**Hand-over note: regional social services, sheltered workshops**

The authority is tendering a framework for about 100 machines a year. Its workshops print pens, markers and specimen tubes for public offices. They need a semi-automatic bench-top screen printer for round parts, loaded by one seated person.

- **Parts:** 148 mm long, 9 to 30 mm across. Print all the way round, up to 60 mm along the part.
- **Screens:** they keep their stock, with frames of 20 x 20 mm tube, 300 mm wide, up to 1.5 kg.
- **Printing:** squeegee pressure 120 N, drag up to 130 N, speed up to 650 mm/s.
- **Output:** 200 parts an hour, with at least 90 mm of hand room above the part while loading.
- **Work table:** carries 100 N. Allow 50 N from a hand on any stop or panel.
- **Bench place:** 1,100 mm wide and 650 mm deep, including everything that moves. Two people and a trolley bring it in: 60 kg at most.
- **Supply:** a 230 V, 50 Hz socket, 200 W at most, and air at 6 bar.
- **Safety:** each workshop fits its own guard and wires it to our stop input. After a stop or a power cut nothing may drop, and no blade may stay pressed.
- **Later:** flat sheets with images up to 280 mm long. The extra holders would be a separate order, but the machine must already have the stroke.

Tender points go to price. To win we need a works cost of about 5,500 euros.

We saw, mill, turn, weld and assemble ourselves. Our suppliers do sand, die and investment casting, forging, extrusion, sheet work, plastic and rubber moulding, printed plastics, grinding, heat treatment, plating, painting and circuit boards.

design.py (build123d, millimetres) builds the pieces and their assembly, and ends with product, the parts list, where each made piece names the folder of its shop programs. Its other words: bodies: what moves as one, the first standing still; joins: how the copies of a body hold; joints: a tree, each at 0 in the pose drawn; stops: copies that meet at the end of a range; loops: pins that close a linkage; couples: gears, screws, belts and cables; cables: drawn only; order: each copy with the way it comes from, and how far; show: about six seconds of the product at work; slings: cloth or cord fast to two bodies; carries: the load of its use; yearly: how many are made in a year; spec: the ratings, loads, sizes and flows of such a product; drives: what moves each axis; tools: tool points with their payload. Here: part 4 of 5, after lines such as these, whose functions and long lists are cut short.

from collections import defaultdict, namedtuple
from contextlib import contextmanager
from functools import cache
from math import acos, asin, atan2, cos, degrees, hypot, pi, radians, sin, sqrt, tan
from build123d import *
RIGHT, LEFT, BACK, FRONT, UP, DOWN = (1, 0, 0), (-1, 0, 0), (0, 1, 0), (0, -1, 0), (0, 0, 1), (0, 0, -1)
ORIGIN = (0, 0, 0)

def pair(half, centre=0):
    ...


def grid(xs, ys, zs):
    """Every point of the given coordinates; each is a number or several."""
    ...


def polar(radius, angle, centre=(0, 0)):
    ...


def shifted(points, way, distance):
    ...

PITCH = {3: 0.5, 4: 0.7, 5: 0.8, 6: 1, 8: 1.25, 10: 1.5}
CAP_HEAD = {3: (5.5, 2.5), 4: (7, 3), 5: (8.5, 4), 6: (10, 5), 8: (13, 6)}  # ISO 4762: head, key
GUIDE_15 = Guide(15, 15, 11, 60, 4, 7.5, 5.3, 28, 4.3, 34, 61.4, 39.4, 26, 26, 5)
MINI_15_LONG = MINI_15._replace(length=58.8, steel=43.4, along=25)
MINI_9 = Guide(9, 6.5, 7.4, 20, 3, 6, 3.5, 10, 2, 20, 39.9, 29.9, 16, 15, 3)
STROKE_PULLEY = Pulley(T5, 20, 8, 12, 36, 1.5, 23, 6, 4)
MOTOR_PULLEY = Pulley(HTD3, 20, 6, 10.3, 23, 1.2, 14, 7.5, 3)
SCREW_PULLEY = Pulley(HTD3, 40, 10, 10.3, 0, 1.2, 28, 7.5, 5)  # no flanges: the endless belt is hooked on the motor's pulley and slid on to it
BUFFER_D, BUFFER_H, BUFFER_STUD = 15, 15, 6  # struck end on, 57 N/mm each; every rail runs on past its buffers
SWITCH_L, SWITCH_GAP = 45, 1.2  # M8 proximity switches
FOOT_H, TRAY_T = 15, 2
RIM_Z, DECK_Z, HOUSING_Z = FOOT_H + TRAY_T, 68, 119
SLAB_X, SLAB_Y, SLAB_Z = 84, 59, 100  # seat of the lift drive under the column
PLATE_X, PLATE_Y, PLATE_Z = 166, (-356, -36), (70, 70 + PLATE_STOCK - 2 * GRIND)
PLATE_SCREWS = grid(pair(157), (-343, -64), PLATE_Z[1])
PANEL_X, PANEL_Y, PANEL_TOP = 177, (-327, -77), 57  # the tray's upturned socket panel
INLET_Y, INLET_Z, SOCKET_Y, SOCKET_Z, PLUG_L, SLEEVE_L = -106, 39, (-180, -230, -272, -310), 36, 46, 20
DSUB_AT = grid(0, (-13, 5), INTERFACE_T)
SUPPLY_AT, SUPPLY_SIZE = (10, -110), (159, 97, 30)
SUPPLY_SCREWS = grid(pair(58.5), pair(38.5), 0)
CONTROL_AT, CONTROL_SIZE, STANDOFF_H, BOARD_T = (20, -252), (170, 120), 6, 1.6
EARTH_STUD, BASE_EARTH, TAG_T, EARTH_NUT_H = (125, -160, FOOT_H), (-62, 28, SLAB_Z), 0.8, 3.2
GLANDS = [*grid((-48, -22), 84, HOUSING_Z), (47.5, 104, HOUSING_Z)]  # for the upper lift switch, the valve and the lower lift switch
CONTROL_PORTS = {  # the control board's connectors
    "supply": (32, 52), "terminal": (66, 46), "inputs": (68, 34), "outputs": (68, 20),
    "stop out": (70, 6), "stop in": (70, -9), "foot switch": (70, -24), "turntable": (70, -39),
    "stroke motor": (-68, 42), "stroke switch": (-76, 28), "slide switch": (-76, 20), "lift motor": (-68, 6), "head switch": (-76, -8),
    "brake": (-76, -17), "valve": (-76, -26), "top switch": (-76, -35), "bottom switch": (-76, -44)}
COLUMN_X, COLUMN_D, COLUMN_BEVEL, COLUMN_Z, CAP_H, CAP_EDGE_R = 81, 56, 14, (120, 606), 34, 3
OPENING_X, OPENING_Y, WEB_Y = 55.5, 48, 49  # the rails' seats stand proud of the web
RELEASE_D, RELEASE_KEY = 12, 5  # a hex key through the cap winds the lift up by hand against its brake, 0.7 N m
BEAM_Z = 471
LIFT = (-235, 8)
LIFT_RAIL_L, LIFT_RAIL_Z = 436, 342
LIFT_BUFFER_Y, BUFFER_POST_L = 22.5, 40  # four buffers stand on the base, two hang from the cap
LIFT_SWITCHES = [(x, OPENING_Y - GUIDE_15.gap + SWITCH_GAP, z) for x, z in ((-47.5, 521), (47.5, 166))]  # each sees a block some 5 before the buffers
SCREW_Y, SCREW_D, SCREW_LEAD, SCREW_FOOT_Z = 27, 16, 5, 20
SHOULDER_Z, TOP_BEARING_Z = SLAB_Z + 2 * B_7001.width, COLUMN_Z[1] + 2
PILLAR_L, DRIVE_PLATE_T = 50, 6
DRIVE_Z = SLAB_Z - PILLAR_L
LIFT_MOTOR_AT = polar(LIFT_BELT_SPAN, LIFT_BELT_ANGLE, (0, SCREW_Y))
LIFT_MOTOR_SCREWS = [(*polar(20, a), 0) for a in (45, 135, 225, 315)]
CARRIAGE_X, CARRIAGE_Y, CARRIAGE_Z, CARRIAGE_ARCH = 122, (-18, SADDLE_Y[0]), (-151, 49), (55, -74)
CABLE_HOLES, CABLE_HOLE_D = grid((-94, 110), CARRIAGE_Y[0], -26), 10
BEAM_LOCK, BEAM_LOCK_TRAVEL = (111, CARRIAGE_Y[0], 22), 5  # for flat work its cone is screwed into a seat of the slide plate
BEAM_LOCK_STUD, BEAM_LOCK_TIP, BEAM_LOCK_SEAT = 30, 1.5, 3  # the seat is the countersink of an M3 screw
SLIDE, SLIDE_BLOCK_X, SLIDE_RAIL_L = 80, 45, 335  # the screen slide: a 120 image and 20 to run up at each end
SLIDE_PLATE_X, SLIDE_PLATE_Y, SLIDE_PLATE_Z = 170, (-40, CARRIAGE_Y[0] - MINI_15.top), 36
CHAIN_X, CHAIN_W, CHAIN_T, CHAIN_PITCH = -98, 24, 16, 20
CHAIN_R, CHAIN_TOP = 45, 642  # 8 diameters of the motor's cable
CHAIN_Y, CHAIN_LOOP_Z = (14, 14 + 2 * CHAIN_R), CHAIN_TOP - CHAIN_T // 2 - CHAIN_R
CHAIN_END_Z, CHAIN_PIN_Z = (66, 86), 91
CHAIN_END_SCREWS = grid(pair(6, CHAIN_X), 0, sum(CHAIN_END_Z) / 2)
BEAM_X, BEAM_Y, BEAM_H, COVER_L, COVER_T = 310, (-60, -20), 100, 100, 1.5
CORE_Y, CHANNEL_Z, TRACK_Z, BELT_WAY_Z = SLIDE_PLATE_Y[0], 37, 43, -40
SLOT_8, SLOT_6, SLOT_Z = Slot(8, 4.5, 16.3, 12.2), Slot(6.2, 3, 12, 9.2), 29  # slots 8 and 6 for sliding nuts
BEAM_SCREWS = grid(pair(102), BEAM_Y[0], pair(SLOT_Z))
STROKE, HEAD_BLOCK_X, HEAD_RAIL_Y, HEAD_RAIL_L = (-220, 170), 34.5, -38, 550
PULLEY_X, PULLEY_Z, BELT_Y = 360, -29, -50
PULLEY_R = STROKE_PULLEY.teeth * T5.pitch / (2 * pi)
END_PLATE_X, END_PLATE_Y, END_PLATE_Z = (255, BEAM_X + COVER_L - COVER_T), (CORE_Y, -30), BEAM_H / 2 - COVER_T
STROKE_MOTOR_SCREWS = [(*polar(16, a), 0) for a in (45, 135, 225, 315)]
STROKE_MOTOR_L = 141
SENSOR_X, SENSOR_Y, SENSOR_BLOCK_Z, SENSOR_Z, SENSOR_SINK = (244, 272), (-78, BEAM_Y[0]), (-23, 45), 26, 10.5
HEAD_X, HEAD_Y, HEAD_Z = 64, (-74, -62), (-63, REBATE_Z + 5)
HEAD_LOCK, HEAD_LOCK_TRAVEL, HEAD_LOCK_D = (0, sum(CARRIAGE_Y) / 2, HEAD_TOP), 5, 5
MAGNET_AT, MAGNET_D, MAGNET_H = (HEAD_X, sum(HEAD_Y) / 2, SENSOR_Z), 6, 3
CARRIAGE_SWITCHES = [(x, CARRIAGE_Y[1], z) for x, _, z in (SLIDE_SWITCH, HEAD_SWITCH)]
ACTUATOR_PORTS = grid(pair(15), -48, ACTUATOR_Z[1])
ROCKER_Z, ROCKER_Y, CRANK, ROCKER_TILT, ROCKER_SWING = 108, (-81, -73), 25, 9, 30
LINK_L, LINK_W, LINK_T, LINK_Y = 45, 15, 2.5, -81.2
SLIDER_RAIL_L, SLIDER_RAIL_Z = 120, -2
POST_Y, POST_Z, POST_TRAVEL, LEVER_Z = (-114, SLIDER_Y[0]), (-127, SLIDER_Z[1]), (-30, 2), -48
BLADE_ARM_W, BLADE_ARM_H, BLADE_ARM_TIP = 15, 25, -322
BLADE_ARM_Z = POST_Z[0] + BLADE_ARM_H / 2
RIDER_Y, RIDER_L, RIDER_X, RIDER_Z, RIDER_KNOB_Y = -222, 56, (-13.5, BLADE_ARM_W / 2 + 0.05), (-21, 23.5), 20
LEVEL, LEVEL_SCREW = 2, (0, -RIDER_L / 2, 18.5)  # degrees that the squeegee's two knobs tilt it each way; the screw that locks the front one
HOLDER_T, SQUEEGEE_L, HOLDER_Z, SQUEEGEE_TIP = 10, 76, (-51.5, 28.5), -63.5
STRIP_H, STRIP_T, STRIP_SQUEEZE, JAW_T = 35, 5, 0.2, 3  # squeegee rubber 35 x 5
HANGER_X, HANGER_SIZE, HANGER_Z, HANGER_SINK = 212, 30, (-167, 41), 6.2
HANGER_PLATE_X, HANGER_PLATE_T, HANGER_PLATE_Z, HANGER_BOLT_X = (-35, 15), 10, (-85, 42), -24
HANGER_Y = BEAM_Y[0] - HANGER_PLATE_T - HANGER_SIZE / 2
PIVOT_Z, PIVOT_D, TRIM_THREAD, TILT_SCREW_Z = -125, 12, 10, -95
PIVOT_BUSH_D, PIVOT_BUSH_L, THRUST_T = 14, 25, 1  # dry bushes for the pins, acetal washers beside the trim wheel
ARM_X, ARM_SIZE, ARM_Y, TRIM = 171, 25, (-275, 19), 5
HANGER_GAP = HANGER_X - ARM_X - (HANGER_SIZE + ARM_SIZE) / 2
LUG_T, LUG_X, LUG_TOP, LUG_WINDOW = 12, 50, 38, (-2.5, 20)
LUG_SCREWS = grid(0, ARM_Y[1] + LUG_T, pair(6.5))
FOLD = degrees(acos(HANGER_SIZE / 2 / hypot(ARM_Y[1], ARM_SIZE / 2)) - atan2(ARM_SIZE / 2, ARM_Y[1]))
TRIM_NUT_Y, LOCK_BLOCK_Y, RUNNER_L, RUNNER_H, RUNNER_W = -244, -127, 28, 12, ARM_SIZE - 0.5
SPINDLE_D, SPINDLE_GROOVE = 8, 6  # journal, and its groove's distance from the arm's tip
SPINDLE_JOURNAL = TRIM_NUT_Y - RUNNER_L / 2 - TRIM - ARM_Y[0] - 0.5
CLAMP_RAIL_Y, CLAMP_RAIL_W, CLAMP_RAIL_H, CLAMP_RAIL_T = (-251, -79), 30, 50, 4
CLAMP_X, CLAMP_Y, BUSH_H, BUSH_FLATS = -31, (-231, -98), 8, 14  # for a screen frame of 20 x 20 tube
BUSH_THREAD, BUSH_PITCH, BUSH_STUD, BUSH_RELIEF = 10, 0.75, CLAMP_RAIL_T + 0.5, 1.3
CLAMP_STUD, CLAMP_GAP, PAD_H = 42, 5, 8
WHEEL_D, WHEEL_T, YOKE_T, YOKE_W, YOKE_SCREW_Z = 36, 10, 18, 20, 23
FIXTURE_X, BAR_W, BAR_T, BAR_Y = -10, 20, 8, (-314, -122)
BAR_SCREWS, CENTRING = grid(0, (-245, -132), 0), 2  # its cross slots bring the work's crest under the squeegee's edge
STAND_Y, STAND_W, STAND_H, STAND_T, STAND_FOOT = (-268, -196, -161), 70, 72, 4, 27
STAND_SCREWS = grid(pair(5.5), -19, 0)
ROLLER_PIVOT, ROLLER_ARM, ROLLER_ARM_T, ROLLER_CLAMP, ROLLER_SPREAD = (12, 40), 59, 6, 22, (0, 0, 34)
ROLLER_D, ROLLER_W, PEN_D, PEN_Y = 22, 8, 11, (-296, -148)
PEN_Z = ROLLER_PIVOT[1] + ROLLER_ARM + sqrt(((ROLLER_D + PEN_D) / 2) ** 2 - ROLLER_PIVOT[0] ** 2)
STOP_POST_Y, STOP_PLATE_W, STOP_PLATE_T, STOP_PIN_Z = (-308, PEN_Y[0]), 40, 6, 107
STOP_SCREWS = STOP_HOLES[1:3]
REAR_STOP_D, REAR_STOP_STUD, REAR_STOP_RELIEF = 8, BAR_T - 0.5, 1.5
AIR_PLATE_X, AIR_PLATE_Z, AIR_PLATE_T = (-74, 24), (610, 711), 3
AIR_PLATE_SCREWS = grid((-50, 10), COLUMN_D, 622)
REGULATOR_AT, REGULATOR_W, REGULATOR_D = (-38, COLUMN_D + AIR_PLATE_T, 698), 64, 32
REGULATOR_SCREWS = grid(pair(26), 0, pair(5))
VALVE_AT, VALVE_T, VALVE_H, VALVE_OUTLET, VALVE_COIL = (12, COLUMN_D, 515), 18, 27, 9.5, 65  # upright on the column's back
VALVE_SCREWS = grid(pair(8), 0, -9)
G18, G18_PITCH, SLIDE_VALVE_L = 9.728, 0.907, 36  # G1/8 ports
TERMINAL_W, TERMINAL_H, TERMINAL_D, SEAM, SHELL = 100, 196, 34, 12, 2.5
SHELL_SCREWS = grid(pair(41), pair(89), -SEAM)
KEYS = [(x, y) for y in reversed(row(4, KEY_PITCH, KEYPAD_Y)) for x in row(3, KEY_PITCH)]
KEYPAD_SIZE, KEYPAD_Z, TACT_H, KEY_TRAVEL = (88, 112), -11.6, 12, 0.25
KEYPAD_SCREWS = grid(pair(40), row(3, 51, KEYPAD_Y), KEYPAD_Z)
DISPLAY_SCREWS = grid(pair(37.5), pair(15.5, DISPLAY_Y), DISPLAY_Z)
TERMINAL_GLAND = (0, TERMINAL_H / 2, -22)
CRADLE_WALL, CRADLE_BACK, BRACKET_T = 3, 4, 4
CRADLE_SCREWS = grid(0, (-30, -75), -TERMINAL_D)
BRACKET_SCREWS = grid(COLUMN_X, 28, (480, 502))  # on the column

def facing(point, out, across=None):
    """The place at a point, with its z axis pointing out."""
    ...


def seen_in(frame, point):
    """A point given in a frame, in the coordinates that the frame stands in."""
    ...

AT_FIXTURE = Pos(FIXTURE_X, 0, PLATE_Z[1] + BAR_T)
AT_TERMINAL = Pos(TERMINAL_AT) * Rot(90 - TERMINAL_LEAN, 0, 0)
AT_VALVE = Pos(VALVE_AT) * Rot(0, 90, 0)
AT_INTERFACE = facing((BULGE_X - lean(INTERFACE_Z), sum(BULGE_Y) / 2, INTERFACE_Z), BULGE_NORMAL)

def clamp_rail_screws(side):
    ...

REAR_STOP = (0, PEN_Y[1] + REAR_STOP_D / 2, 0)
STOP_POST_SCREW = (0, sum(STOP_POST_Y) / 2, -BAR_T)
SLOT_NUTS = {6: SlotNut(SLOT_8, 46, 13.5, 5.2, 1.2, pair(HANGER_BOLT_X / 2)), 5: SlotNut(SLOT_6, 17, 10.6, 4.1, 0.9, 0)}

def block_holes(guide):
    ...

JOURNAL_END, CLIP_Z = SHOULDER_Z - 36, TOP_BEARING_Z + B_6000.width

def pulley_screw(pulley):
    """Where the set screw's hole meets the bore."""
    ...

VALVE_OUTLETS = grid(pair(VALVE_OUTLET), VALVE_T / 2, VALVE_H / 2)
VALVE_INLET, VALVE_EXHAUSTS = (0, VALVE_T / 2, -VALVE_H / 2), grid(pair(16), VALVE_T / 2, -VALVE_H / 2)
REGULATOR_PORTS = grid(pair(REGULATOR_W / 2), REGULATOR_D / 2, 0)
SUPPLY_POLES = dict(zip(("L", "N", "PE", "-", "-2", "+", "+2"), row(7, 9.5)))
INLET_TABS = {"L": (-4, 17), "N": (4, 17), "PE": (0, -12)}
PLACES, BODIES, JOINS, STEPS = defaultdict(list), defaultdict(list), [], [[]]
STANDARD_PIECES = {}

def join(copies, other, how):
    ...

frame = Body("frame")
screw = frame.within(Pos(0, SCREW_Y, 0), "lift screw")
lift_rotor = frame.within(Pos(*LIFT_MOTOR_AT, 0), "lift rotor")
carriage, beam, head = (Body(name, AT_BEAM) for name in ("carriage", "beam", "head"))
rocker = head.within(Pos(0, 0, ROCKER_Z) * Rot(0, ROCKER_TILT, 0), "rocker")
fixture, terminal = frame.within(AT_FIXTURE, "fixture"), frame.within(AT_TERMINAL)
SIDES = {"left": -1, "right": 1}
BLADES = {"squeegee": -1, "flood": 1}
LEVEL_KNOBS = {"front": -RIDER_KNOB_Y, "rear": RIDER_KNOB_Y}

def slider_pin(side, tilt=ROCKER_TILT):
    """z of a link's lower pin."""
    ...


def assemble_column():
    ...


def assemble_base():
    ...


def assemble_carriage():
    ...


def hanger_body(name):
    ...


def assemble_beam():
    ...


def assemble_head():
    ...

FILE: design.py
def assemble_holder(name):
    side, title = SIDES[name], name.title()
    outward, inward, flip = (side, 0, 0), (-side, 0, 0), Rot(0, 0, 90 - side * 90)
    hanger = hanger_body(name)
    bar = hanger.within(Pos(0, HANGER_Y, 0))
    arm = beam.within(Pos(side * ARM_X, HANGER_Y, PIVOT_Z), f"{name} arm")
    rail = arm.within(Pos(), f"{name} clamp rail")
    spindle = arm.within(facing((0, ARM_Y[0], 0), FRONT, DOWN), f"{name} spindle")
    with hanger.group(f"{name} hanger plate", FRONT, 30):
        plate = hanger.put("Hanger plate", FRONT, 30, [Pos(0, BEAM_Y[0] - HANGER_PLATE_T / 2, 0) * flip])[0]
        hanger.dowels(6, 12, [(side * HANGER_BOLT_X, BEAM_Y[0] - HANGER_PLATE_T, 0)], BACK, plate)
    hanger.screws("Button", 6, 20, grid(side * HANGER_BOLT_X, BEAM_Y[0] - HANGER_PLATE_T, pair(SLOT_Z)), FRONT)
    with hanger.group(f"{name} holder", FRONT, 60):
        eye = bar.put(f"{title} hanger", FRONT)[0]
        join(bar.fit("Pivot bush", [(side * (PIVOT_BUSH_L - HANGER_SIZE / 2), 0, PIVOT_Z)], inward, 40), eye, "press")
        with arm.group(f"{name} arm", inward, 90):
            copy = arm.put("Screen arm", UP)[0]
            join(arm.fit(f"{title} pivot pin", [(-side * ARM_SIZE / 2, 0, 0)], outward, 40), copy, "press")
            arm.screws("Set", 5, 6, [(0, 0, -PIVOT_D / 2 - 6)], DOWN)
            arm.put("Lug", BACK, 30, [Pos(0, ARM_Y[1] + LUG_T / 2, 0) * flip])
            arm.screws("Cap", 5, 20, LUG_SCREWS, BACK)
            with rail.group(f"{name} clamp rail", inward, 40):
                rail.put(f"{title} clamp rail", UP)
                for piece, y in (("Trim nut", TRIM_NUT_Y), ("Lock block", LOCK_BLOCK_Y)):
                    rail.put(piece, outward, 30, [Pos(-side * ARM_SIZE / 2, y, 0) * Rot(0, 90 - side * 90, 0)])
                rail.screws("Sunk", 3, 8, clamp_rail_screws(side), inward)
                rail.fit("Clamp bush", grid(side * CLAMP_X, CLAMP_Y, CLAMP_RAIL_H / 2), UP)
                for end, y in zip(("front", "rear"), CLAMP_Y):
                    clamp = rail.within(Pos(side * CLAMP_X, y, CLAMP_RAIL_H / 2 + BUSH_H + CLAMP_GAP), f"{name} {end} clamp")
                    clamp.put("Clamp knob", UP, 50)
                    STEPS[-1].append({"put": clamp.place("Thrust pad", [Pos(0, 0, 5 - CLAMP_STUD)]), "path": [[0, 0, -7], [-side * 30, 0, 0]]})
            spindle.put("Spindle", UP, 50)
            arm.dowels(3, 24, [(SPINDLE_D / 2, ARM_Y[0] + SPINDLE_GROOVE, -12)], UP, copy)
            spindle.step(spindle.place("Trim knob", [Pos(0, 0, 0.5)]) + spindle.place("Knob cap", [Pos(0, 0, 0.5)]), UP, 30)
            spindle.screws("Set", 4, 10, [(SPINDLE_D / 2 - 0.02 + 10, 0, 5.5)], RIGHT)
            rail.fit("Large washer M6", [(side * ARM_SIZE / 2, LOCK_BLOCK_Y, 0)], outward)
            rail.fit("Lock knob", [(side * (ARM_SIZE / 2 + 1.6), LOCK_BLOCK_Y, 0)], outward)
        bar.screws("Set", 6, 45, [(0, ARM_Y[1] - 45, TILT_SCREW_Z)], FRONT)
        bar.fit("Nut M6", [(0, -HANGER_SIZE / 2, TILT_SCREW_Z)], FRONT)
        cheek = bar.within(facing((side * HANGER_SIZE / 2, 0, PIVOT_Z), outward))
        if side > 0:
            cheek.put("Thrust washer", UP, 45)
            cheek.within(Pos(0, 0, THRUST_T + 0.05), "trim wheel").put("Trim wheel", UP, 45)
            cheek.put("Thrust washer", UP, 45, [Pos(0, 0, THRUST_T + WHEEL_T + 0.1)])
            cheek.put("Yoke", UP, 45)
            cheek.screws("Cap", 4, 25, grid(0, pair(YOKE_SCREW_Z), YOKE_T), UP)
            cheek.within(Pos(0, 0, YOKE_T), "lock wheel").put("Trim wheel", UP, 30)
        else:
            cheek.within(Pos(), "left arm").fit("Washer M8", [(0, 0, TRIM)], UP)
            cheek.within(Pos(), "left arm").fit("Lock nut M8", [(0, 0, TRIM + 1.6)], UP)
    bar.screws("Cap", 6, 45, grid(0, -HANGER_SIZE / 2, pair(SLOT_Z)), FRONT, HANGER_SINK)


def roller_arm(stand, side):
    return Pos(side * ROLLER_PIVOT[0], STAND_Y[stand], ROLLER_PIVOT[1]) * Rot(0, side * ROLLER_SPREAD[stand], 0)


ROLLERS = [(stand, side) for stand in range(len(STAND_Y)) for side in (-1, 1)]


def assemble_fixture():
    frame.put("Work plate", UP)  # until now every lead is plugged in from above, through the hatch
    frame.screws("Sunk", 6, 20, PLATE_SCREWS, UP)
    with fixture.group("fixture", UP, 40):
        fixture.put("Fixture bar", UP)
        fixture.put("Stop post", UP)
        fixture.screws("Sunk", 6, 20, [STOP_POST_SCREW], DOWN)
        for i, y in enumerate(STAND_Y):
            stand = fixture.within(Pos(0, y, 0))
            with stand.group(f"stand {i + 1}", UP, 130):
                stand.put("Stand", UP)
                for side in (-1, 1):
                    arm = fixture.within(roller_arm(i, side))
                    arm.put("Roller arm", BACK, 20)
                    arm.screws("Cap", 4, 10, grid(0, -STAND_T, (0, ROLLER_CLAMP)), FRONT)
                    at = [facing((0, 0, ROLLER_ARM), FRONT)]
                    tyre = arm.within(Pos(), f"roller {ROLLERS.index((i, side)) + 1}")
                    arm.step(tyre.place("Roller", at) + arm.place("Roller hub", at), FRONT, 20)
                    arm.screws("Button", 5, 14, [(0, -ROLLER_W, ROLLER_ARM)], FRONT)
            stand.screws("Cap", 4, 10, STAND_SCREWS, UP, -STAND_T)
        fixture.put("Stop plate", FRONT)
        fixture.screws("Button", 5, 14, STOP_SCREWS, FRONT, -STOP_PLATE_T)
        fixture.screws("Set", 5, 25, [(0, PEN_Y[0] - 25, STOP_PIN_Z)], FRONT)
        fixture.fit("Nut M5", [(0, STOP_POST_Y[0] - STOP_PLATE_T, STOP_PIN_Z)], FRONT)
        fixture.fit("Rear stop", [REAR_STOP], UP)
    bed = frame.within(AT_FIXTURE)
    bed.fit("Washer M6", BAR_SCREWS, UP)
    bed.screws("Button", 6, 16, BAR_SCREWS, UP, -1.6)
    fixture.within(Pos(), "pen").put("Pen", UP, 30, [facing((0, PEN_Y[0], PEN_Z), BACK)])


regulator, valve = frame.within(Pos(REGULATOR_AT)), frame.within(AT_VALVE)

def assemble_air():
    with frame.group("valve", BACK, 30):
        valve.put("Valve", BACK)
        valve.fit("Fitting G18", VALVE_OUTLETS, UP)
        valve.fit("Fitting G18", [VALVE_INLET], DOWN, across=BACK)
        valve.fit("Throttle", VALVE_EXHAUSTS, DOWN, across=BACK)
    valve.screws("Cap", 3, 25, VALVE_SCREWS, BACK, -VALVE_T)
    with frame.group("regulator", UP, 60):
        frame.put("Air plate", FRONT)
        regulator.step(regulator.place("Regulator") + regulator.place("Regulator knob", [Pos(0, REGULATOR_D / 2, 0)]), BACK, 30)
        regulator.screws("Button", 3, 8, REGULATOR_SCREWS, FRONT, -AIR_PLATE_T)
        at = [facing(ORIGIN, FRONT)]
        regulator.step([c for piece in ("Gauge", "Gauge dial", "Gauge needle") for c in regulator.place(piece, at)], FRONT, 30)
        for part, seat in (("Regulator knob-1", "Regulator-1"), ("Gauge dial-1", "Gauge-1"), ("Gauge needle-1", "Gauge dial-1")):
            join([part], seat, "press")
        regulator.fit("Slide valve", REGULATOR_PORTS[:1], LEFT)
        regulator.fit("Air nipple", shifted(REGULATOR_PORTS[:1], LEFT, SLIDE_VALVE_L), LEFT)
        regulator.fit("Fitting G18", REGULATOR_PORTS[1:], RIGHT)
    frame.screws("Button", 5, 12, AIR_PLATE_SCREWS, BACK, -AIR_PLATE_T)


def assemble_terminal():
    frame.put("Terminal bracket", RIGHT, 30, [AT_TERMINAL])
    frame.screws("Button", 4, 10, BRACKET_SCREWS, RIGHT, -BRACKET_T)
    terminal.put("Cradle", UP)
    terminal.screws("Sunk", 4, 8, CRADLE_SCREWS, UP)
    with terminal.group("terminal", BACK, 110):
        terminal.put("Terminal front", UP)
        for piece in ("Pane", "Foil"):
            join(terminal.put(piece, UP), "Terminal front-1", "glue")
        keys = [terminal.within(Pos(at), f"key {n}") for n, at in enumerate(KEYS, 1)]
        terminal.put("Display", DOWN, 20)
        terminal.screws("Tapping", 2.2, 6.5, DISPLAY_SCREWS, DOWN, -BOARD_T)
        with terminal.group("keypad", DOWN, 20):
            terminal.put("Keypad board", UP, 20, [Pos(0, 0, KEYPAD_Z - BOARD_T)])
            for key, (x, y) in zip(keys, KEYS):
                switch = terminal.place("Tactile switch", [Pos(x, y, KEYPAD_Z)])
                terminal.step(switch + key.place("Switch button", [Pos(0, 0, KEYPAD_Z)]), UP, 10)
                join(switch, "Keypad board-1", "solder")
        terminal.screws("Tapping", 2.9, 9.5, KEYPAD_SCREWS, DOWN, -BOARD_T)
        with terminal.group("terminal back", DOWN, 20):
            terminal.put("Terminal back", DOWN)
            terminal.fit("Spiral gland", [TERMINAL_GLAND], BACK)
            terminal.fit("Gland nut", shifted([TERMINAL_GLAND], FRONT, SHELL), FRONT, 10)
        terminal.screws("Tapping", 2.9, 9.5, SHELL_SCREWS, DOWN, -3)
    join(["Terminal back-1"], "Cradle-1", "rests")


assemble_column()
assemble_base()
assemble_carriage()
assemble_beam()
assemble_head()
assemble_holder("left")
assemble_holder("right")
assemble_air()
assemble_terminal()
assemble_fixture()


# ================================================================ pieces
BLUE, WHITE, BLACK, ANODISED = "#2f96dc paint", "#eceae4 plastic", "black plastic", "#d6d5d0 anodised aluminium"
ALUMINIUM, PROFILE, SHEET = "aluminium 6061-T6", "aluminium 6063-T6", "aluminium 5052-H32"
STEEL, BRIGHT_STEEL, TOUGH_STEEL = "mild steel S235", "free-cutting steel 11SMnPb30", "alloy steel 42CrMo4"


def thread(male, d, pitch, start, way, length):
    return {"male": male, "d": d, "pitch": pitch, "from": list(start), "to": list(shifted([start], way, length)[0])}


def tapped(d, points, way, depth, pitch=None):
    return [thread(False, d, pitch or PITCH[d], point, way, depth) for point in points]


def stud(d, length, pitch=None):
    return [thread(True, d, pitch or PITCH[d], ORIGIN, DOWN, length)]


def made(names, material, finish, threads=None, folder=None):
    names = [names] if isinstance(names, str) else names
    return {name: {"folder": folder or name.lower().replace(" ", "_"), "material": material, "finish": finish,
                   **({"threads": threads} if threads else {})} for name in names}


def bought(name, material, finish, grams, threads=None, **more):
    return {"bought": name, "material": material, "finish": finish, "grams": grams, **({"threads": threads} if threads else {}), **more}


def guide(name, rail, runner_block, size, length, rail_grams, block_grams):
    return {rail: bought(name, "bearing steel", "ground steel", round(rail_grams * length)),
            runner_block: bought(name, "bearing steel", "ground steel", block_grams, tapped(size.screw, block_holes(size), DOWN, size.deep))}


def pulley_entry(name, pulley, grams):
    return bought(name, ALUMINIUM, "aluminium", grams, tapped(pulley.screw, [pulley_screw(pulley)], RIGHT, (pulley.hub - pulley.bore) / 2))


def knob_entry(d, screw_d, length, grams):
    return bought(f"fluted knob {d}, M{screw_d}x{length} stud", "PA6 on a steel stud", BLACK, grams, stud(screw_d, length))


BALL_SCREW = f"ball screw and nut 16 x 5, thread {TOP_BEARING_Z - SHOULDER_Z} long, 13.5 kN"
LIFT_MOTOR = "DC servo motor 24 V 70 W, 0.22 N m, 3000 rpm, with 500-line encoder"
STROKE_MOTOR = "planetary gear motor 42, 24 V 110 W, 15:1, 2.1 N m, 400 rpm, with encoder"
BRAKE = "spring-applied brake 0.5 N m, 24 V, bore 10, 46 x 24, flange"
ACTUATOR = "pneumatic rotary actuator, rack and pinion, 60 degrees, 3 N m at 6 bar"
PLUNGER = "index plunger M10x1, pin 5, travel 5, with rest position"
ROLLER = "ball-bearing roller with plastic tyre, 22 x 8, bore 5"
REGULATOR, GAUGE = "pressure regulator G1/8, 0.5 to 10 bar", "pressure gauge 40, 10 bar, G1/8 back entry"
TACTILE = "tactile key switch, 6 x 6, 12 high, gull wing, 3.5 N"
TRIM_KNOB, ANGULAR = "control knob 28 with cap, 8 mm shaft", "angular contact ball bearing 7001, 12 x 28 x 8"

PIECES = {
    **made("Base", "aluminium A356", BLUE),
    **made(["Tray", "Left cover", "Right cover"], "steel DC01", BLUE),
    **made("Work plate", STEEL, "#8b8782 steel"),
    **made(["Bearing plate", "Drive plate", "Slide plate"], STEEL, "zinc steel"),
    **made("Column", PROFILE, ANODISED, tapped(8, [(x, WEB_Y, z) for x, _, z in LIFT_SWITCHES], BACK, COLUMN_D - WEB_Y, 1)),
    **made("Beam", PROFILE, ANODISED),
    **made("Left clamp rail", PROFILE, "aluminium", tapped(BUSH_THREAD, grid(-CLAMP_X, CLAMP_Y, CLAMP_RAIL_H / 2), DOWN, CLAMP_RAIL_T, BUSH_PITCH)),
    **made("Right clamp rail", PROFILE, "aluminium", tapped(BUSH_THREAD, grid(CLAMP_X, CLAMP_Y, CLAMP_RAIL_H / 2), DOWN, CLAMP_RAIL_T, BUSH_PITCH)),
    **made(["Column cap", "Saddle", "Nut bracket", "Chain bracket", "Slide stop", "Head stop", "Motor plate", "Idler plate", "Idler",
            "Head plate", "Head saddle", "Riser", "Belt bar", "Cheek", "Middle cheek", "Rocker", "Slider", "Post", "Blade arm",
            "Rider", "Squeegee rider", "Squeegee holder", "Squeegee jaw", "Flood carrier", "Hanger plate", "Screen arm", "Lug", "Yoke",
            "Stop post", "Roller arm"], ALUMINIUM, "aluminium"),
    **made("Carriage plate", ALUMINIUM, "aluminium", tapped(BUSH_THREAD, [BEAM_LOCK], BACK, CARRIAGE_Y[1] - CARRIAGE_Y[0], BUSH_PITCH)
           + tapped(8, CARRIAGE_SWITCHES, FRONT, CARRIAGE_Y[1] - CARRIAGE_Y[0], 1)),
    **made(["Left hanger", "Right hanger"], ALUMINIUM, "aluminium", tapped(6, [(0, -HANGER_SIZE / 2, TILT_SCREW_Z)], BACK, HANGER_SIZE / 2)),
    **made("Stop plate", ALUMINIUM, "aluminium", tapped(5, [(0, STOP_POST_Y[0], STOP_PIN_Z)], FRONT, STOP_PLATE_T)),
    **made("Fixture bar", ALUMINIUM, "aluminium", tapped(6, [REAR_STOP], DOWN, BAR_T)),
    **made("Rear stop", TOUGH_STEEL, "zinc steel", [thread(True, 6, PITCH[6], (0, 0, -REAR_STOP_RELIEF), DOWN, REAR_STOP_STUD - REAR_STOP_RELIEF)]),
    **made("Trim wheel", ALUMINIUM, "black anodised aluminium", tapped(TRIM_THREAD, [ORIGIN], UP, WHEEL_T)),
    **made(["Interface plate", "Air plate", "Terminal bracket", "Stand"], SHEET, "aluminium"),
    **made(["Link", "Flood blade"], "stainless steel 304", "stainless steel"),
    **made(["Bearing spacer", "Idler axle", "Belt jaw"], BRIGHT_STEEL, "blackened steel"),
    **made(["Catch", "Left pivot pin"], TOUGH_STEEL, "blackened steel"),
    **made("Right pivot pin", TOUGH_STEEL, "blackened steel",
           [thread(True, TRIM_THREAD, PITCH[TRIM_THREAD], (0, 0, ARM_SIZE + HANGER_GAP + HANGER_SIZE - TRIM - 1), UP, YOKE_T + WHEEL_T + 2 * TRIM + 2)]),
    **made("Spindle", "stainless steel 303", "stainless steel", [thread(True, 6, PITCH[6], (0, 0, -SPINDLE_JOURNAL - 2), DOWN, RUNNER_L)]),
    **made("Trim nut", "brass C360", "brass", tapped(6, [(ARM_SIZE / 2, -RUNNER_L / 2, 0)], BACK, RUNNER_L)),
    **made("Lock block", "brass C360", "brass"),
    **made("Clamp bush", "brass C360", "brass",
           [thread(True, BUSH_THREAD, BUSH_PITCH, (0, 0, -BUSH_RELIEF), DOWN, BUSH_STUD - BUSH_RELIEF), *tapped(6, [(0, 0, BUSH_H)], DOWN, BUSH_H + BUSH_STUD)]),
    **made("Sensor block", "acetal (POM)", BLACK, tapped(8, [(SENSOR_X[0], sum(SENSOR_Y) / 2, SENSOR_Z)], RIGHT, SENSOR_X[1] - SENSOR_X[0], 1)),
    **made(["Terminal front", "Terminal back", "Cradle"], "PA12", WHITE),
    **made("Foil", "PET", "#c3cfe0 plastic"),
    **made("Pane", "PET", "clear"),
    **made(["Control board", "Keypad board"], "FR4", "green"),
    **STANDARD_PIECES,
    **{name: {"bought": size} for name, size in {
        "Nut M4": "ISO4032 M4", "Nut M5": "ISO4032 M5", "Nut M6": "ISO4032 M6", "Nut M8": "ISO4032 M8", "Lock nut M8": "ISO7040 M8",
        "Thin nut M8x1": "ISO4035 M8x1", "Thin nut M12x1": "ISO4035 M12x1", "Washer M6": "ISO7089 M6", "Washer M8": "ISO7089 M8",
        "Standoff": "STANDOFF M3x8", "Earth stud": "STUD M4x12", "Top bearing outer ring": "BEARING 6000", "Top bearing inner ring": "BEARING 6000",
        "Idler bearing outer ring": "BEARING 688", "Idler bearing inner ring": "BEARING 688"}.items()},
    "Large washer M4": bought("large washer ISO 7093 M4, 12 x 1", "steel", "zinc steel", 0.8),
    "Large washer M6": bought("large washer ISO 7093 M6, 18 x 1.6", "steel", "zinc steel", 2.8),
    "Large washer M8": bought("hardened washer for slots DIN 6340 M8, 23 x 4", "steel", "blackened steel", 11),
    "Thrust washer": bought("acetal thrust washer 10.5 x 20 x 1", "acetal", BLACK, 0.3),
    "Pivot bush": bought(f"PTFE-lined plain bush {PIVOT_D} x {PIVOT_BUSH_D} x {PIVOT_BUSH_L}", "steel, bronze and PTFE", "grey steel", 7.5),
    "Magnet": bought(f"neodymium disc magnet {MAGNET_D} x {MAGNET_H}", "NdFeB", "nickel", 0.65),
    "Hole plug": bought(f"push-in rubber blanking plug, hole {RELEASE_D}", "rubber", "#c9c9c4 plastic", 0.5),
    "Cable clip": bought("self-adhesive cable clip 12 x 12, for 3 mm cable", "PA6", "#c9c9c4 plastic", 0.6),
    "Buffer post": bought(f"hexagon spacer M4 x {BUFFER_POST_L}, male and female, 7 across flats", "steel", "zinc steel", 13,
                          stud(4, 8) + tapped(4, [(0, 0, BUFFER_POST_L)], DOWN, 10)),
    "Shoulder screw": bought("shoulder screw 6 x 2.8, M5, 12.9", "steel", "zinc steel", 4.5, stud(5, 7.5)),
    "Circlip 10": bought("shaft circlip DIN 471 10 x 1, groove 9.6 x 1.1", "spring steel", "blackened steel", 0.4),
    "Circlip 8": bought("shaft circlip DIN 471 8 x 0.8, groove 7.6 x 0.9", "spring steel", "blackened steel", 0.2),
    "Shaft key": bought("round-ended shaft key 3 x 3 x 10", "steel C45", "steel", 0.7),
    "Pillar": bought(f"aluminium spacer sleeve M6, 10 x {PILLAR_L}", ALUMINIUM, "aluminium", 6),
    **{f"Slot nut M{d}": bought(f"sliding slot nut, slot {nut.slot.neck:.0f}, M{d}, {nut.length} long", "steel", "zinc steel", grams,
                                tapped(d, grid(nut.holes, 0, nut.neck), DOWN, nut.thickness + nut.neck))
       for (d, nut), grams in zip(SLOT_NUTS.items(), (26, 5.5))},
    "Buffer": bought(f"rubber buffer {BUFFER_D} x {BUFFER_H}, M4 x {BUFFER_STUD} stud", "rubber", "black rubber", 5, stud(4, BUFFER_STUD)),
    "Foot": bought(f"rubber foot with stud 40 x {FOOT_H}, M8 x 20, 75 kg", "rubber", "black rubber", 45, stud(8, 20)),
    "Fixed bearing outer ring": bought(ANGULAR, "bearing steel", "steel", 15),
    "Fixed bearing inner ring": bought(ANGULAR, "bearing steel", "steel", 6),
    **guide(f"profile rail and carriage 15, standard, {LIFT_RAIL_L} long, 11.4 kN", "Lift rail", "Lift block", GUIDE_15, LIFT_RAIL_L, 1.45, 180),
    **guide(f"profile rail and carriage miniature 15, long, {SLIDE_RAIL_L} long, 6.37 kN", "Slide rail", "Slide block", MINI_15_LONG, SLIDE_RAIL_L, 1.06, 92),
    **guide(f"profile rail and carriage miniature 15, long, {HEAD_RAIL_L} long, 6.37 kN", "Head rail", "Head block", MINI_15_LONG, HEAD_RAIL_L, 1.06, 92),
    **guide(f"profile rail and carriage miniature 9, long, {SLIDER_RAIL_L} long, 2.55 kN", "Slider rail", "Slider block", MINI_9, SLIDER_RAIL_L, 0.38, 26),
    "Ball screw": bought(BALL_SCREW, "bearing steel", "bright steel", 800, [
        thread(True, SCREW_D, SCREW_LEAD, (0, 0, SHOULDER_Z), UP, TOP_BEARING_Z - SHOULDER_Z), thread(True, 12, 1, (0, 0, JOURNAL_END), UP, 16)]),
    "Ball nut": bought(BALL_SCREW, "bearing steel", "grey steel", 220, tapped(SCREW_D, [(0, 0, -10)], UP, 50, SCREW_LEAD)),
    "Lift motor": bought(LIFT_MOTOR, "steel", "blackened steel", 685, tapped(4, LIFT_MOTOR_SCREWS, UP, 8)),
    "Lift motor shaft": bought(LIFT_MOTOR, "steel", "steel", 15),
    "Stroke motor": bought(STROKE_MOTOR, "steel", "blackened steel", 930, tapped(4, STROKE_MOTOR_SCREWS, UP, 8)),
    "Stroke motor shaft": bought(STROKE_MOTOR, "steel", "steel", 21),
    "Brake": bought(BRAKE, STEEL, "zinc steel", 190),
    "Brake disc": bought(BRAKE, "steel hub, aluminium disc with linings", "black linings", 15),
    "Screw pulley": pulley_entry("timing pulley HTD 3M, 40 teeth, 9 wide, bore 10, no flanges", SCREW_PULLEY, 42),
    "Motor pulley": pulley_entry("timing pulley HTD 3M, 20 teeth, 9 wide, bore 6", MOTOR_PULLEY, 11),
    "Stroke pulley": pulley_entry("timing pulley T5, 20 teeth, 10 wide, bore 8", STROKE_PULLEY, 34),
    "Lift belt": bought("timing belt HTD 3M, 9 wide, endless, 300 long, 100 teeth", "rubber", "black rubber", 7, flexible=True),
    "Stroke belt": bought("timing belt T5, 10 wide, steel cords, 1540 long, 308 teeth", "rubber", "black rubber", 37, flexible=True),
    "Lower bellows": bought("pleated way cover 109 x 12, 20 pleats, adhesive ends", "coated fabric", "black fabric", 45, flexible=True),
    "Upper bellows": bought("pleated way cover 109 x 12, 17 pleats, adhesive ends", "coated fabric", "black fabric", 40, flexible=True),
    "Cable chain": bought(f"cable chain 20 x 13, bend radius {CHAIN_R}, 32 links", "PA6", BLACK, 90, flexible=True),
    "Chain end": bought("end link for cable chain 20 x 13", "PA6", WHITE, 6, tapped(4, shifted(CHAIN_END_SCREWS, BACK, CHAIN_Y[0] - CHAIN_T / 2), BACK, 4)),
    "Head lock": bought(PLUNGER, "zinc steel", "zinc steel", 10, stud(10, 17, 1)),
    "Head lock pin": bought(PLUNGER, "steel pin with a PA6 knob", BLACK, 10),
    "Clamping lever": bought("clamping lever 45, M6x25 stud", "zinc", BLACK, 38, stud(6, 25)),
    "Rider knob": knob_entry(20, 5, 16, 7),
    "Beam lock knob": bought(f"fluted knob 20, M6x{BEAM_LOCK_STUD} stud with a cone point", "PA6 on a steel stud", BLACK, 12, stud(6, BEAM_LOCK_STUD - 2.5)),
    "Lock knob": knob_entry(30, 6, 14, 14),
    "Clamp knob": knob_entry(30, 6, CLAMP_STUD, 20),
    "Thrust pad": bought("thrust pad 15, M6", "PA6", BLACK, 2, tapped(6, [ORIGIN], DOWN, 5)),
    "Trim knob": bought(TRIM_KNOB, "PA6 on a brass bush", BLACK, 18, tapped(4, [(14, 0, 5)], LEFT, 10)),
    "Knob cap": bought(TRIM_KNOB, "PA6", WHITE, 1),
    "Squeegee": bought(f"squeegee rubber {STRIP_H} x {STRIP_T}, V edge, 75 Shore A, {SQUEEGEE_L} long", "rubber", "#15937a rubber", 15),
    "Roller": bought(ROLLER, "acetal on a steel ring", BLACK, 6),
    "Roller hub": bought(ROLLER, "bearing steel", "steel", 3),
    "Pen": bought("ballpoint pen barrel 11 x 148", "ABS", "#12502f plastic", 9, prop=True),
    "Rotary actuator": bought(ACTUATOR, ALUMINIUM, "aluminium", 380, tapped(5, ACTUATOR_PORTS, DOWN, 6)),
    "Actuator shaft": bought(ACTUATOR, "steel C45", "steel", 40, tapped(4, [(0, ROCKER_Y[0] + 0.2, 0)], BACK, 11.8)),
    "Fitting M5": bought("push-in fitting M5, 4 mm tube", "brass", "nickel", 5, stud(5, 4)),
    "Fitting G18": bought("push-in fitting G1/8, 4 mm tube", "brass", "nickel", 9, stud(G18, 6, G18_PITCH)),
    "Throttle": bought("exhaust throttle with sintered silencer G1/8", "brass", "brass", 11, stud(G18, 6, G18_PITCH)),
    "Valve": bought("pneumatic solenoid valve 5/3, centre exhausted, G1/8, two coils 24 V DC, 3 W", ALUMINIUM, "aluminium", 200,
                    tapped(G18, VALVE_OUTLETS, DOWN, 7, G18_PITCH) + tapped(G18, [VALVE_INLET, *VALVE_EXHAUSTS], UP, 7, G18_PITCH)),
    "Regulator": bought(REGULATOR, "zinc", "#3a3d42 paint", 150,
                        tapped(G18, REGULATOR_PORTS[:1], RIGHT, 8, G18_PITCH) + tapped(G18, REGULATOR_PORTS[1:], LEFT, 8, G18_PITCH)
                        + tapped(G18, [ORIGIN], BACK, 9, G18_PITCH) + tapped(3, REGULATOR_SCREWS, BACK, 7)),
    "Regulator knob": bought(REGULATOR, "PA6", BLACK, 15),
    "Gauge": bought(GAUGE, "steel and brass", "blackened steel", 50, stud(G18, 8, G18_PITCH)),
    "Gauge dial": bought(GAUGE, "aluminium", "white paint", 3),
    "Gauge needle": bought(GAUGE, "aluminium", "black paint", 0.1),
    "Slide valve": bought("hand slide valve 3/2, G1/8", "brass", "#1f62a8 anodised aluminium", 30,
                          stud(G18, 7, G18_PITCH) + tapped(G18, [(0, 0, SLIDE_VALVE_L)], DOWN, 8, G18_PITCH)),
    "Air nipple": bought("quick coupling plug, bore 5, G1/8", "brass", "brass", 14, stud(G18, 7, G18_PITCH)),
    "Power supply": bought("enclosed power supply 24 V 200 W, 8.4 A, 159 x 97 x 30", SHEET, "aluminium", 500, tapped(3, SUPPLY_SCREWS, UP, 4)),
    "Mains inlet": bought("IEC appliance inlet with switch and fuse, C14, 10 A, fuse T 3.15 A, snap-in, 2 mm", "PA6", BLACK, 28),
    "Earth tag": bought("ring terminal M4, bare", "brass", "tin", 0.25),
    "Socket": bought("GX aviation connector, 16 mm panel socket, 4 pins, 125 V, 5 A", "zinc", "nickel", 12, [thread(True, 16, 1, ORIGIN, UP, 11.5)]),
    "Socket nut": bought("panel nut M16x1, 18 across flats", "brass", "nickel", 1.4, tapped(16, [ORIGIN], UP, 2, 1)),
    "Plug": bought("GX aviation connector, 16 mm cable plug, 4 pins, 125 V, 5 A", "zinc", "nickel", 20, tapped(16, [(0, 0, 5)], UP, 6.5, 1)),
    "Plug sleeve": bought("bend relief sleeve for 4.5 mm cable", "rubber", "black rubber", 1.2),
    "Interface socket": bought("D-sub socket, 9 ways, solder cups", "steel and PBT", "#3c3c40 plastic", 6),
    "Jack post": bought("D-sub jack post, UNC 4-40 inside, M3 x 5 stud", "brass", "nickel", 0.8, stud(3, 5)),
    "Cable gland": bought("cable gland M12x1.5, 3 to 6.5 mm", "PA6", "#c9c9c4 plastic", 5, stud(12, 8, 1.5)),
    "Spiral gland": bought("cable gland M12x1.5 with bend protector, 3 to 6.5 mm", "PA6", "#c9c9c4 plastic", 6, stud(12, 8, 1.5)),
    "Grommet": bought("push-in cable grommet, hole 16, bore 11", "rubber", "black rubber", 1.2),
    "Small grommet": bought("push-in cable grommet, hole 10, bore 6.5", "rubber", "black rubber", 0.6),
    "Gland nut": bought("gland lock nut M12x1.5", "PA6", "#c9c9c4 plastic", 1, tapped(12, [ORIGIN], UP, 3, 1.5)),
    **{name: bought(f"{kind} proximity switch M8x1, 24 V, PNP, {more}", "brass", "nickel", 15, [thread(True, 8, 1, ORIGIN, UP, SWITCH_L)])
       for name, kind, more in (("Lift switch", "inductive", "flush, 2 mm, with cable"), ("Slide switch", "inductive", "flush, 2 mm, with cable"),
                                ("Head switch", "inductive", "flush, 2 mm on all metals, with cable"), ("Stroke switch", "magnetic", "for an M8 plug"))},
    "Switch plug": bought("sensor cable plug M8, 3 ways", "TPU", BLACK, 6, tapped(8, [(0, 0, SWITCH_L)], DOWN, 5, 1)),
    "Display": bought("character LCD module 1602, 5 V", "FR4 and glass", "#62803a plastic", 32),
    "Tactile switch": bought(TACTILE, "PA6", BLACK, 0.25),
    "Switch button": bought(TACTILE, "PA6", BLACK, 0.1),
}


# ================================================================ joints
def joint(name, kind, on, at, axis, span=None, moves=None, **more):
    """at and axis are given in the frame of the body that the joint is on."""
    return {"name": name, "type": kind, "on": on.name, "moves": moves or name, "at": on.point(at), "axis": on.way(axis),
            **({"range": span} if span else {}), **more}


def stops(name, span, low, high):
    return [{"joint": name, "at": at, "between": list(between)} for at, between in zip(span, (low, high))]


ROCKER_RANGE = [-ROCKER_SWING - ROCKER_TILT, ROCKER_SWING - ROCKER_TILT]
PLATE_EDGE = HANGER_X + HANGER_PLATE_X[1]
HANGER_IN = HANGER_X + HANGER_BOLT_X / 2 - SLOT_NUTS[6].length / 2 - BEAM_SCREWS[-1][0] - CAP_HEAD[6][0] / 2
HANGER_RANGE = {"left": [PLATE_EDGE - BEAM_X, HANGER_IN], "right": [-HANGER_IN, SENSOR_X[0] - PLATE_EDGE]}
BEAM_LOCKED, KNOB_EASED = -360 * BEAM_LOCK_TRAVEL / PITCH[6], 540
CLAMP_OPEN = CLAMP_STUD - 5 - CLAMP_GAP - BUSH_H - BUSH_STUD

JOINTS = [
    # Over a fixture the print height is taught, and the lift can't press down with more than about 240 N (see the supply rails).
    joint("lift", "slide", frame, (0, SCREW_Y, BEAM_Z), UP, list(LIFT), "carriage"),
    joint("lift screw", "hinge", frame, (0, SCREW_Y, SHOULDER_Z), UP),
    joint("lift rotor", "hinge", frame, (*LIFT_MOTOR_AT, DRIVE_Z), UP),
    # Round work, as drawn: beam lock out, head lock in. The stroke's motor can't move the head then, and drives this slide equal and
    # opposite to "stroke", with the same force and speed. On its own the slide moves only with the head lock drawn, by hand.
    joint("screen slide", "slide", carriage, (0, SLIDE_PLATE_Y[1], 0), RIGHT, [-SLIDE, SLIDE], "beam", after={"head lock": HEAD_LOCK_TRAVEL}),
    joint("beam lock", "screw", carriage, BEAM_LOCK, BACK, [BEAM_LOCKED, 0], pitch=PITCH[6]),
    # Flat work: beam lock in, head lock drawn. Between the side holders the blades have 85 each way and the screen is 400 wide at most.
    joint("stroke", "slide", beam, (0, HEAD_RAIL_Y, TRACK_Z), RIGHT, list(STROKE), "head", after={"head lock": HEAD_LOCK_TRAVEL, "beam lock": BEAM_LOCKED}),
    joint("stroke rotor", "hinge", beam, (-PULLEY_X, BELT_Y, PULLEY_Z), FRONT),
    joint("idler", "hinge", beam, (PULLEY_X, BELT_Y, PULLEY_Z), FRONT),
    joint("head lock", "slide", head, HEAD_LOCK, UP, [0, HEAD_LOCK_TRAVEL], "head lock pin", holds_by=["Head lock-1", "Head lock pin-1"]),
    joint("rocker", "hinge", head, (0, ROCKER_Y[0], ROCKER_Z), BACK, ROCKER_RANGE),
    joint("fixture", "slide", frame, (FIXTURE_X, BAR_SCREWS[0][1], PLATE_Z[1]), RIGHT, [-CENTRING, CENTRING], holds_by=["Washer M6-3", "Fixture bar-1"]),
    joint("pen", "hinge", fixture, (0, STAND_Y[0], PEN_Z), BACK, lifts_off=True),
    *[joint(f"roller {i + 1}", "hinge", fixture.within(roller_arm(*roller)), (0, -ROLLER_W / 2, ROLLER_ARM), BACK) for i, roller in enumerate(ROLLERS)],
    # A finger presses each switch's button through a pillow of the foil
    *[joint(f"key {n}", "slide", terminal, (x, y, 0), DOWN, [0, KEY_TRAVEL], holds_by=[f"Tactile switch-{n}", f"Switch button-{n}"])
      for n, (x, y) in enumerate(KEYS, 1)],
]
STOPS = [
    *stops("lift", LIFT, ("Saddle-1", "Buffer-1"), ("Saddle-1", "Buffer-5")),
    *stops("screen slide", (-SLIDE, SLIDE), ("Carriage plate-1", "Buffer-11"), ("Carriage plate-1", "Buffer-9")),
    *stops("stroke", STROKE, ("Belt bar-1", "Buffer-7"), ("Belt bar-1", "Buffer-8")),
    {"joint": "beam lock", "at": BEAM_LOCKED, "between": ["Beam lock knob-1", "Slide plate-1"]},
]
COUPLES = [
    {"follows": "lift screw", "drive": "lift", "ratio": -360 / SCREW_LEAD, "between": ["Ball screw-1", "Ball nut-1"], "unit": True},
    {"follows": "lift rotor", "drive": "lift screw", "ratio": SCREW_PULLEY.teeth / MOTOR_PULLEY.teeth,
     "between": ["Motor pulley-1", "Screw pulley-1"], "belt": "Lift belt-1"},
    {"follows": "stroke rotor", "drive": "stroke", "ratio": degrees(1 / PULLEY_R), "between": ["Stroke pulley-1", "Belt jaw-1"], "belt": "Stroke belt-1"},
    {"follows": "idler", "drive": "stroke rotor", "between": ["Idler-1", "Stroke pulley-1"], "belt": "Stroke belt-1"},
]
LOOPS = []

for n, (name, side) in enumerate(BLADES.items(), 1):
    pin, reach = slider_pin(side), (SQUEEGEE_L if side < 0 else RIDER_L) / 2
    travel = sorted(slider_pin(side, tilt) - pin for tilt in pair(ROCKER_SWING))
    on_slider, on_post = (head.within(Pos(side * CRANK, 0, pin), f"{name} {part}") for part in ("slider", "post"))
    JOINTS += [
        joint(f"{name} link", "hinge", rocker, (side * CRANK, LINK_Y, 0), BACK),
        joint(f"{name} slide", "slide", head, (side * CRANK, HEAD_Y[0], pin), UP, travel, f"{name} slider"),
        joint(f"{name} height", "slide", on_slider, (0, POST_Y[1], LEVER_Z), UP, list(POST_TRAVEL), f"{name} post",
              holds_by=[f"Washer M6-{n}", f"Post-{n}"]),
    ]
    along = [BLADE_ARM_TIP - RIDER_Y - SQUEEGEE_L / 2, POST_Y[0] - RIDER_Y - reach]
    held = {"comes_out": True, "holds_by": [f"Rider knob-{n + 1}", f"Blade arm-{n}"]}
    if side < 0:
        on_rider = on_post.within(Pos(0, RIDER_Y, BLADE_ARM_Z), "squeegee rider")
        JOINTS.append(joint("squeegee rider", "turn-slide", on_post, (0, RIDER_Y, BLADE_ARM_Z + SQUEEGEE_TIP), BACK, {"slide": along, "turn": [-LEVEL, LEVEL]},
                            about=list(RIGHT), after={f"{end} level knob": KNOB_EASED for end in LEVEL_KNOBS}, **held))
        JOINTS += [joint(f"{end} level knob", "screw", on_rider, (0, y, RIDER_Z[1]), UP, [0, 360 * 12 / PITCH[5]], pitch=PITCH[5], comes_out=True)
                   for end, y in LEVEL_KNOBS.items()]
    else:
        JOINTS.append(joint("flood rider", "slide", on_post, (0, RIDER_Y, BLADE_ARM_Z), BACK, along, **held))
    LOOPS.append({"between": [f"{name} link", f"{name} slider"], "at": on_slider.point((0, LINK_Y, 0)), "axis": list(BACK)})

for n, (name, side) in enumerate(SIDES.items(), 1):
    hanger = hanger_body(name)
    arm = beam.within(Pos(side * ARM_X, HANGER_Y, PIVOT_Z), f"{name} arm")
    JOINTS += [
        joint(f"{name} hanger", "slide", beam, (side * HANGER_X, BEAM_Y[0], 0), RIGHT, HANGER_RANGE[name], holds_by=[f"Slot nut M6-{2 * n}", "Beam-1"]),
        joint(f"{name} arm", "turn-slide", hanger, (0, HANGER_Y, PIVOT_Z), LEFT, {"turn": [0, FOLD], "slide": [-TRIM, TRIM]},
              **({"after": {"lock wheel": 360 * TRIM / PITCH[TRIM_THREAD]}} if side > 0 else {})),
        joint(f"{name} spindle", "hinge", arm, (0, ARM_Y[0], 0), BACK, [-360 * TRIM / PITCH[6], 360 * TRIM / PITCH[6]]),
        joint(f"{name} trim", "slide", arm, (0, TRIM_NUT_Y, 0), BACK, [-TRIM, TRIM], f"{name} clamp rail", holds_by=[f"Large washer M6-{n}", f"Screen arm-{n}"]),
        *[joint(f"{name} {end} clamp", "screw", arm.within(Pos(), f"{name} clamp rail"), (side * CLAMP_X, y, CLAMP_RAIL_H / 2), UP,
                [-360 * CLAMP_GAP, 360 * CLAMP_OPEN], pitch=PITCH[6]) for end, y in zip(("front", "rear"), CLAMP_Y)],
    ]
    COUPLES.append({"follows": f"{name} trim", "drive": f"{name} spindle", "ratio": -PITCH[6] / 360, "between": [f"Trim nut-{n}", f"Spindle-{n}"]})

JOINTS += [
    joint("trim wheel", "hinge", hanger, (HANGER_SIZE / 2, HANGER_Y, PIVOT_Z), LEFT, [-360 * TRIM / PITCH[TRIM_THREAD], 360 * TRIM / PITCH[TRIM_THREAD]],
          after={"lock wheel": 360 * TRIM / PITCH[TRIM_THREAD]}),
    joint("lock wheel", "screw", arm, (HANGER_X - ARM_X + HANGER_SIZE / 2 + YOKE_T, 0, 0), RIGHT, [0, 360 * (WHEEL_T + TRIM + 2) / PITCH[TRIM_THREAD]], pitch=PITCH[TRIM_THREAD],
          comes_out=True),
]
COUPLES.append({"follows": "right arm.slide", "drive": "trim wheel", "ratio": -PITCH[TRIM_THREAD] / 360, "between": ["Right pivot pin-1", "Trim wheel-1"]})

# ================================================================ one print on a pen
SCREEN_UNDERSIDE = BEAM_Z + PIVOT_Z - CLAMP_RAIL_H / 2 + CLAMP_RAIL_T
PEN_CREST, SCREEN_GAP = PLATE_Z[1] + BAR_T + PEN_Z + PEN_D / 2, 2
PRINT_LIFT = round(PEN_CREST + SCREEN_GAP - SCREEN_UNDERSIDE, 1)
PRINT_STROKE, MESH, SQUEEGEE_SET, FLOOD_SET = 150, 0.1, -24, -10
# The squeegee is set so low that it lands on the pen before the actuator's end stop: the air's pressure then sets its force.
SQUEEGEE_GAP = BEAM_Z + PRINT_LIFT + slider_pin(-1, 0) + BLADE_ARM_Z + SQUEEGEE_TIP + SQUEEGEE_SET - PEN_CREST - MESH
PRESSED = -degrees(asin(SQUEEGEE_GAP / CRANK)) - ROCKER_TILT
# The head is pinned to the carriage, so the stroke motor draws the beam and its screen holders along under the blades.
# The ink lies between the blades: the flood blade spreads it to the left over the raised screen, the squeegee prints it back to the right.
INK_RIGHT, INK_LEFT = ({"stroke": x, "screen slide": -x} for x in (PRINT_STROKE / 2, -PRINT_STROKE / 2))
SHOW = [
    {"move": {"squeegee height": SQUEEGEE_SET, "flood height": FLOOD_SET, **INK_RIGHT}, "seconds": 0.7},
    {"move": {"rocker": ROCKER_RANGE[1]}, "seconds": 0.3},
    {"move": INK_LEFT, "seconds": 0.8},
    {"move": {"lift": PRINT_LIFT}, "seconds": 1.3},
    {"move": {"rocker": PRESSED}, "seconds": 0.3},
    {"move": {**INK_RIGHT, "pen": -degrees(2 * PRINT_STROKE / PEN_D),
              **{f"roller {i}": degrees(2 * PRINT_STROKE / ROLLER_D) for i in (1, 2, 3, 4)}}, "seconds": 1.1},
    {"move": {"rocker": ROCKER_RANGE[1]}, "seconds": 0.3},
    {"move": {"lift": 0}, "seconds": 1.3},
]


# ================================================================ cables and air lines
GREY = "#a9abad plastic"


def run(body, d, *corners):
    """Stations of a line that runs straight between its corners and rounds each at a little over three diameters."""
    points = [Vector(body.point(corner)) for corner in corners]
    ways = [(b - a).normalized() for a, b in zip(points, points[1:])]
    stations = [(points[0], ways[0])]
    for point, before, after in zip(points[1:], ways, ways[1:]):
        reach = 3.2 * d * tan(radians(before.get_angle(after)) / 2)
        stations += [(point - before * reach, before), (point + after * reach, after)]
    stations.append((points[-1], ways[-1]))
    return [[body.name, [round(v, 2) for v in point], [round(v, 4) for v in way]] for point, way in stations]


def station(body, point, way):
    return [[body.name, body.point(point), body.way(way)]]


def cable(d, finish, *parts):
    return {"d": d, "finish": finish, "through": [place for part in parts for place in part]}


def wire(d, finish, *corners):
    return cable(d, finish, run(frame, d, *corners))


def from_board(port, x, z=48):
    """From a connector of the control board to a lane. The motors' plugs lie flat and point left; the others stand up."""
    u, v, top = CONTROL_AT[0] + CONTROL_PORTS[port][0], CONTROL_AT[1] + CONTROL_PORTS[port][1], RIM_Z + STANDOFF_H + BOARD_T
    return [(u, v, top + 5), (x, v, top + 5)] if port.endswith("motor") else [(u, v, top), (u, v, z), (x, v, z)]


def through_chain(port, d, in_grommet, lane, z=48):
    """From the board through the grommet, bundled; then side by side up the chain's fixed leg, over its loop and into its moving leg."""
    (moving, fixed), x, y = CHAIN_Y, CHAIN_X + in_grommet[0], CHAIN_Y[1] + in_grommet[1]
    start = from_board(port, x, z)
    return (run(frame, d, *start, (x, y, start[-1][2]), (x, y, HOUSING_Z + 10), (lane, fixed, HOUSING_Z + 80), (lane, fixed, CHAIN_LOOP_Z))
            + station(frame, (lane, sum(CHAIN_Y) / 2, CHAIN_LOOP_Z + CHAIN_R), FRONT) + station(frame, (lane, moving, CHAIN_LOOP_Z), DOWN))


def below_chain(d, lane, z, *corners):
    return run(carriage, d, (lane, CHAIN_Y[0] + 1, CHAIN_END_Z[1]), (lane, CHAIN_Y[0] + 1, z), *corners)


def into_switch(face, room=17):
    """The last corner and the end of a proximity switch's cable."""
    return shifted([face], BACK, SWITCH_L + room) + shifted([face], BACK, SWITCH_L)


def pole(name):
    return (SUPPLY_AT[0] + SUPPLY_SIZE[0] / 2 - 8, SUPPLY_AT[1] + SUPPLY_POLES[name], RIM_Z + 15.3)

def tab(name):
    return (PANEL_X - 32, INLET_Y - INLET_TABS[name][1], INLET_Z + INLET_TABS[name][0])


def beside(point, x):
    return (x, *point[1:])


def supply_wire(name, finish, lane, y, side):
    x, end = CONTROL_AT[0] + CONTROL_PORTS["supply"][0] + side * 2.5, CONTROL_AT[1] + CONTROL_PORTS["supply"][1]
    return wire(2.6, finish, pole(name), beside(pole(name), lane), (lane, y, 38), (x, y, 38), (x, end, 38), (x, end, RIM_Z + STANDOFF_H + BOARD_T))


def air_line(i, out, rise, lean_x, close):
    """From an outlet of the valve in a high arch to a port of the rotary actuator."""
    (x, y, z), (px, py, pz) = valve.point(VALVE_OUTLETS[i]), ACTUATOR_PORTS[i]
    return cable(4, GREY, run(frame, 4, (x + 5, y, z), (out, y, z), (out, y, 550), (rise, y, 630), (rise, y, 650)),
                 station(frame, (rise + lean_x, y, 780), (0.15, 0, 1)),
                 station(head, (close, py, 780 - BEAM_Z), DOWN), station(head, (px, py, pz + 40), DOWN), station(head, (px, py, pz + 5), DOWN))


MOTOR_LANE, STROKE_LANE, HEAD_LANE, SLIDE_LANE = (CHAIN_X + x for x in (5.5, 0.9, -2.6, -6.1))
STUD_X, STUD_Y, TAG_Z = *EARTH_STUD[:2], RIM_Z + 1.3
UPPER_TAG_Z, BASE_TAG, EARTH_LANE = RIM_Z + 1.5 * TAG_T + EARTH_NUT_H, (BASE_EARTH[0] - 4, BASE_EARTH[1], SLAB_Z - 1.3), (-75, -182)
VALVE_PLUG, VALVE_FEED = valve.point((VALVE_COIL, VALVE_T / 2, -VALVE_H / 2 - 25)), valve.point(VALVE_INLET)
AIR_OUT = regulator.point(REGULATOR_PORTS[1])
DSUB_BACK = [seen_in(AT_INTERFACE, (x, y, z - 8)) for x, y, z in DSUB_AT]
CROSSING_Y, (LEFT_HOLE, RIGHT_HOLE) = CARRIAGE_Y[0] - 8, CABLE_HOLES
SWITCH_AXIS = (sum(SENSOR_Y) / 2, SENSOR_Z)

CABLES = [
    wire(2.4, "brown plastic", tab("L"), beside(tab("L"), 130), beside(pole("L"), 105), pole("L")),
    wire(2.4, "blue plastic", tab("N"), beside(tab("N"), 130), beside(pole("N"), 105), pole("N")),
    wire(2.4, "#9dbb2c plastic", tab("PE"), beside(tab("PE"), 135), (STUD_X, -125, TAG_Z), (STUD_X, STUD_Y + 4, TAG_Z)),
    wire(2.4, "#9dbb2c plastic", (STUD_X - 4, STUD_Y, UPPER_TAG_Z), (98, STUD_Y, UPPER_TAG_Z), beside(pole("PE"), 98), pole("PE")),
    wire(2.4, "#9dbb2c plastic", (STUD_X, STUD_Y - 4, UPPER_TAG_Z), (STUD_X, EARTH_LANE[1], UPPER_TAG_Z), (*EARTH_LANE, UPPER_TAG_Z),
         (EARTH_LANE[0], BASE_TAG[1], UPPER_TAG_Z), beside(BASE_TAG, EARTH_LANE[0]), BASE_TAG),
    supply_wire("+", "red plastic", 112, -176, -1),
    supply_wire("-", BLACK, 106, -170, 1),
    wire(5.5, BLACK, *from_board("lift motor", -112), (-112, 0, 30), (-112, 66, 72), (20, 66, 72), (*polar(31.5, 190, LIFT_MOTOR_AT), 72)),
    wire(3, BLACK, *from_board("brake", -119), (-119, 0, 48), (-119, 58, 86), (-70, 58, 86), (-25, 58, 64), (*polar(23, 120, (0, SCREW_Y)), 64)),
    wire(4, BLACK, *from_board("valve", -125), (-125, 20, 48), (-125, GLANDS[1][1], 64), (*GLANDS[1][:2], 64), (*GLANDS[1][:2], 160),
         (-44, VALVE_PLUG[1], 400), beside(VALVE_PLUG, -44), VALVE_PLUG),
    cable(3.5, BLACK, run(valve, 3.5, (VALVE_COIL, VALVE_T - 1, -26), *grid((VALVE_COIL, -VALVE_COIL), VALVE_T + 14, -26), (-VALVE_COIL, VALVE_T - 1, -26))),
    wire(3.2, GREY, *from_board("top switch", -131), (-131, 20, 48), (-131, GLANDS[0][1], 76), (*GLANDS[0][:2], 76), (*GLANDS[0][:2], 440),
         (LIFT_SWITCHES[0][0], 107, 480), *into_switch(LIFT_SWITCHES[0])),
    wire(3.2, GREY, *from_board("bottom switch", -137), (-137, 20, 48), (-137, 94, 88), (-70, 94, 88), (*GLANDS[2][:2], 88),
         *into_switch(LIFT_SWITCHES[1], GLANDS[2][1] - LIFT_SWITCHES[1][1] - SWITCH_L)),
    cable(5.5, BLACK, through_chain("stroke motor", 5.5, (2.7, 0), MOTOR_LANE), below_chain(5.5, MOTOR_LANE, 45, (MOTOR_LANE, 55, 20), (-150, 70, -10)),
          station(carriage, (-250, 170, -110), LEFT),  # hangs slack, for the screen slide's travel
          *[station(beam, (-PULLEY_X, END_PLATE_Y[1] + STROKE_MOTOR_L + y, PULLEY_Z), FRONT) for y in (13, 0)]),
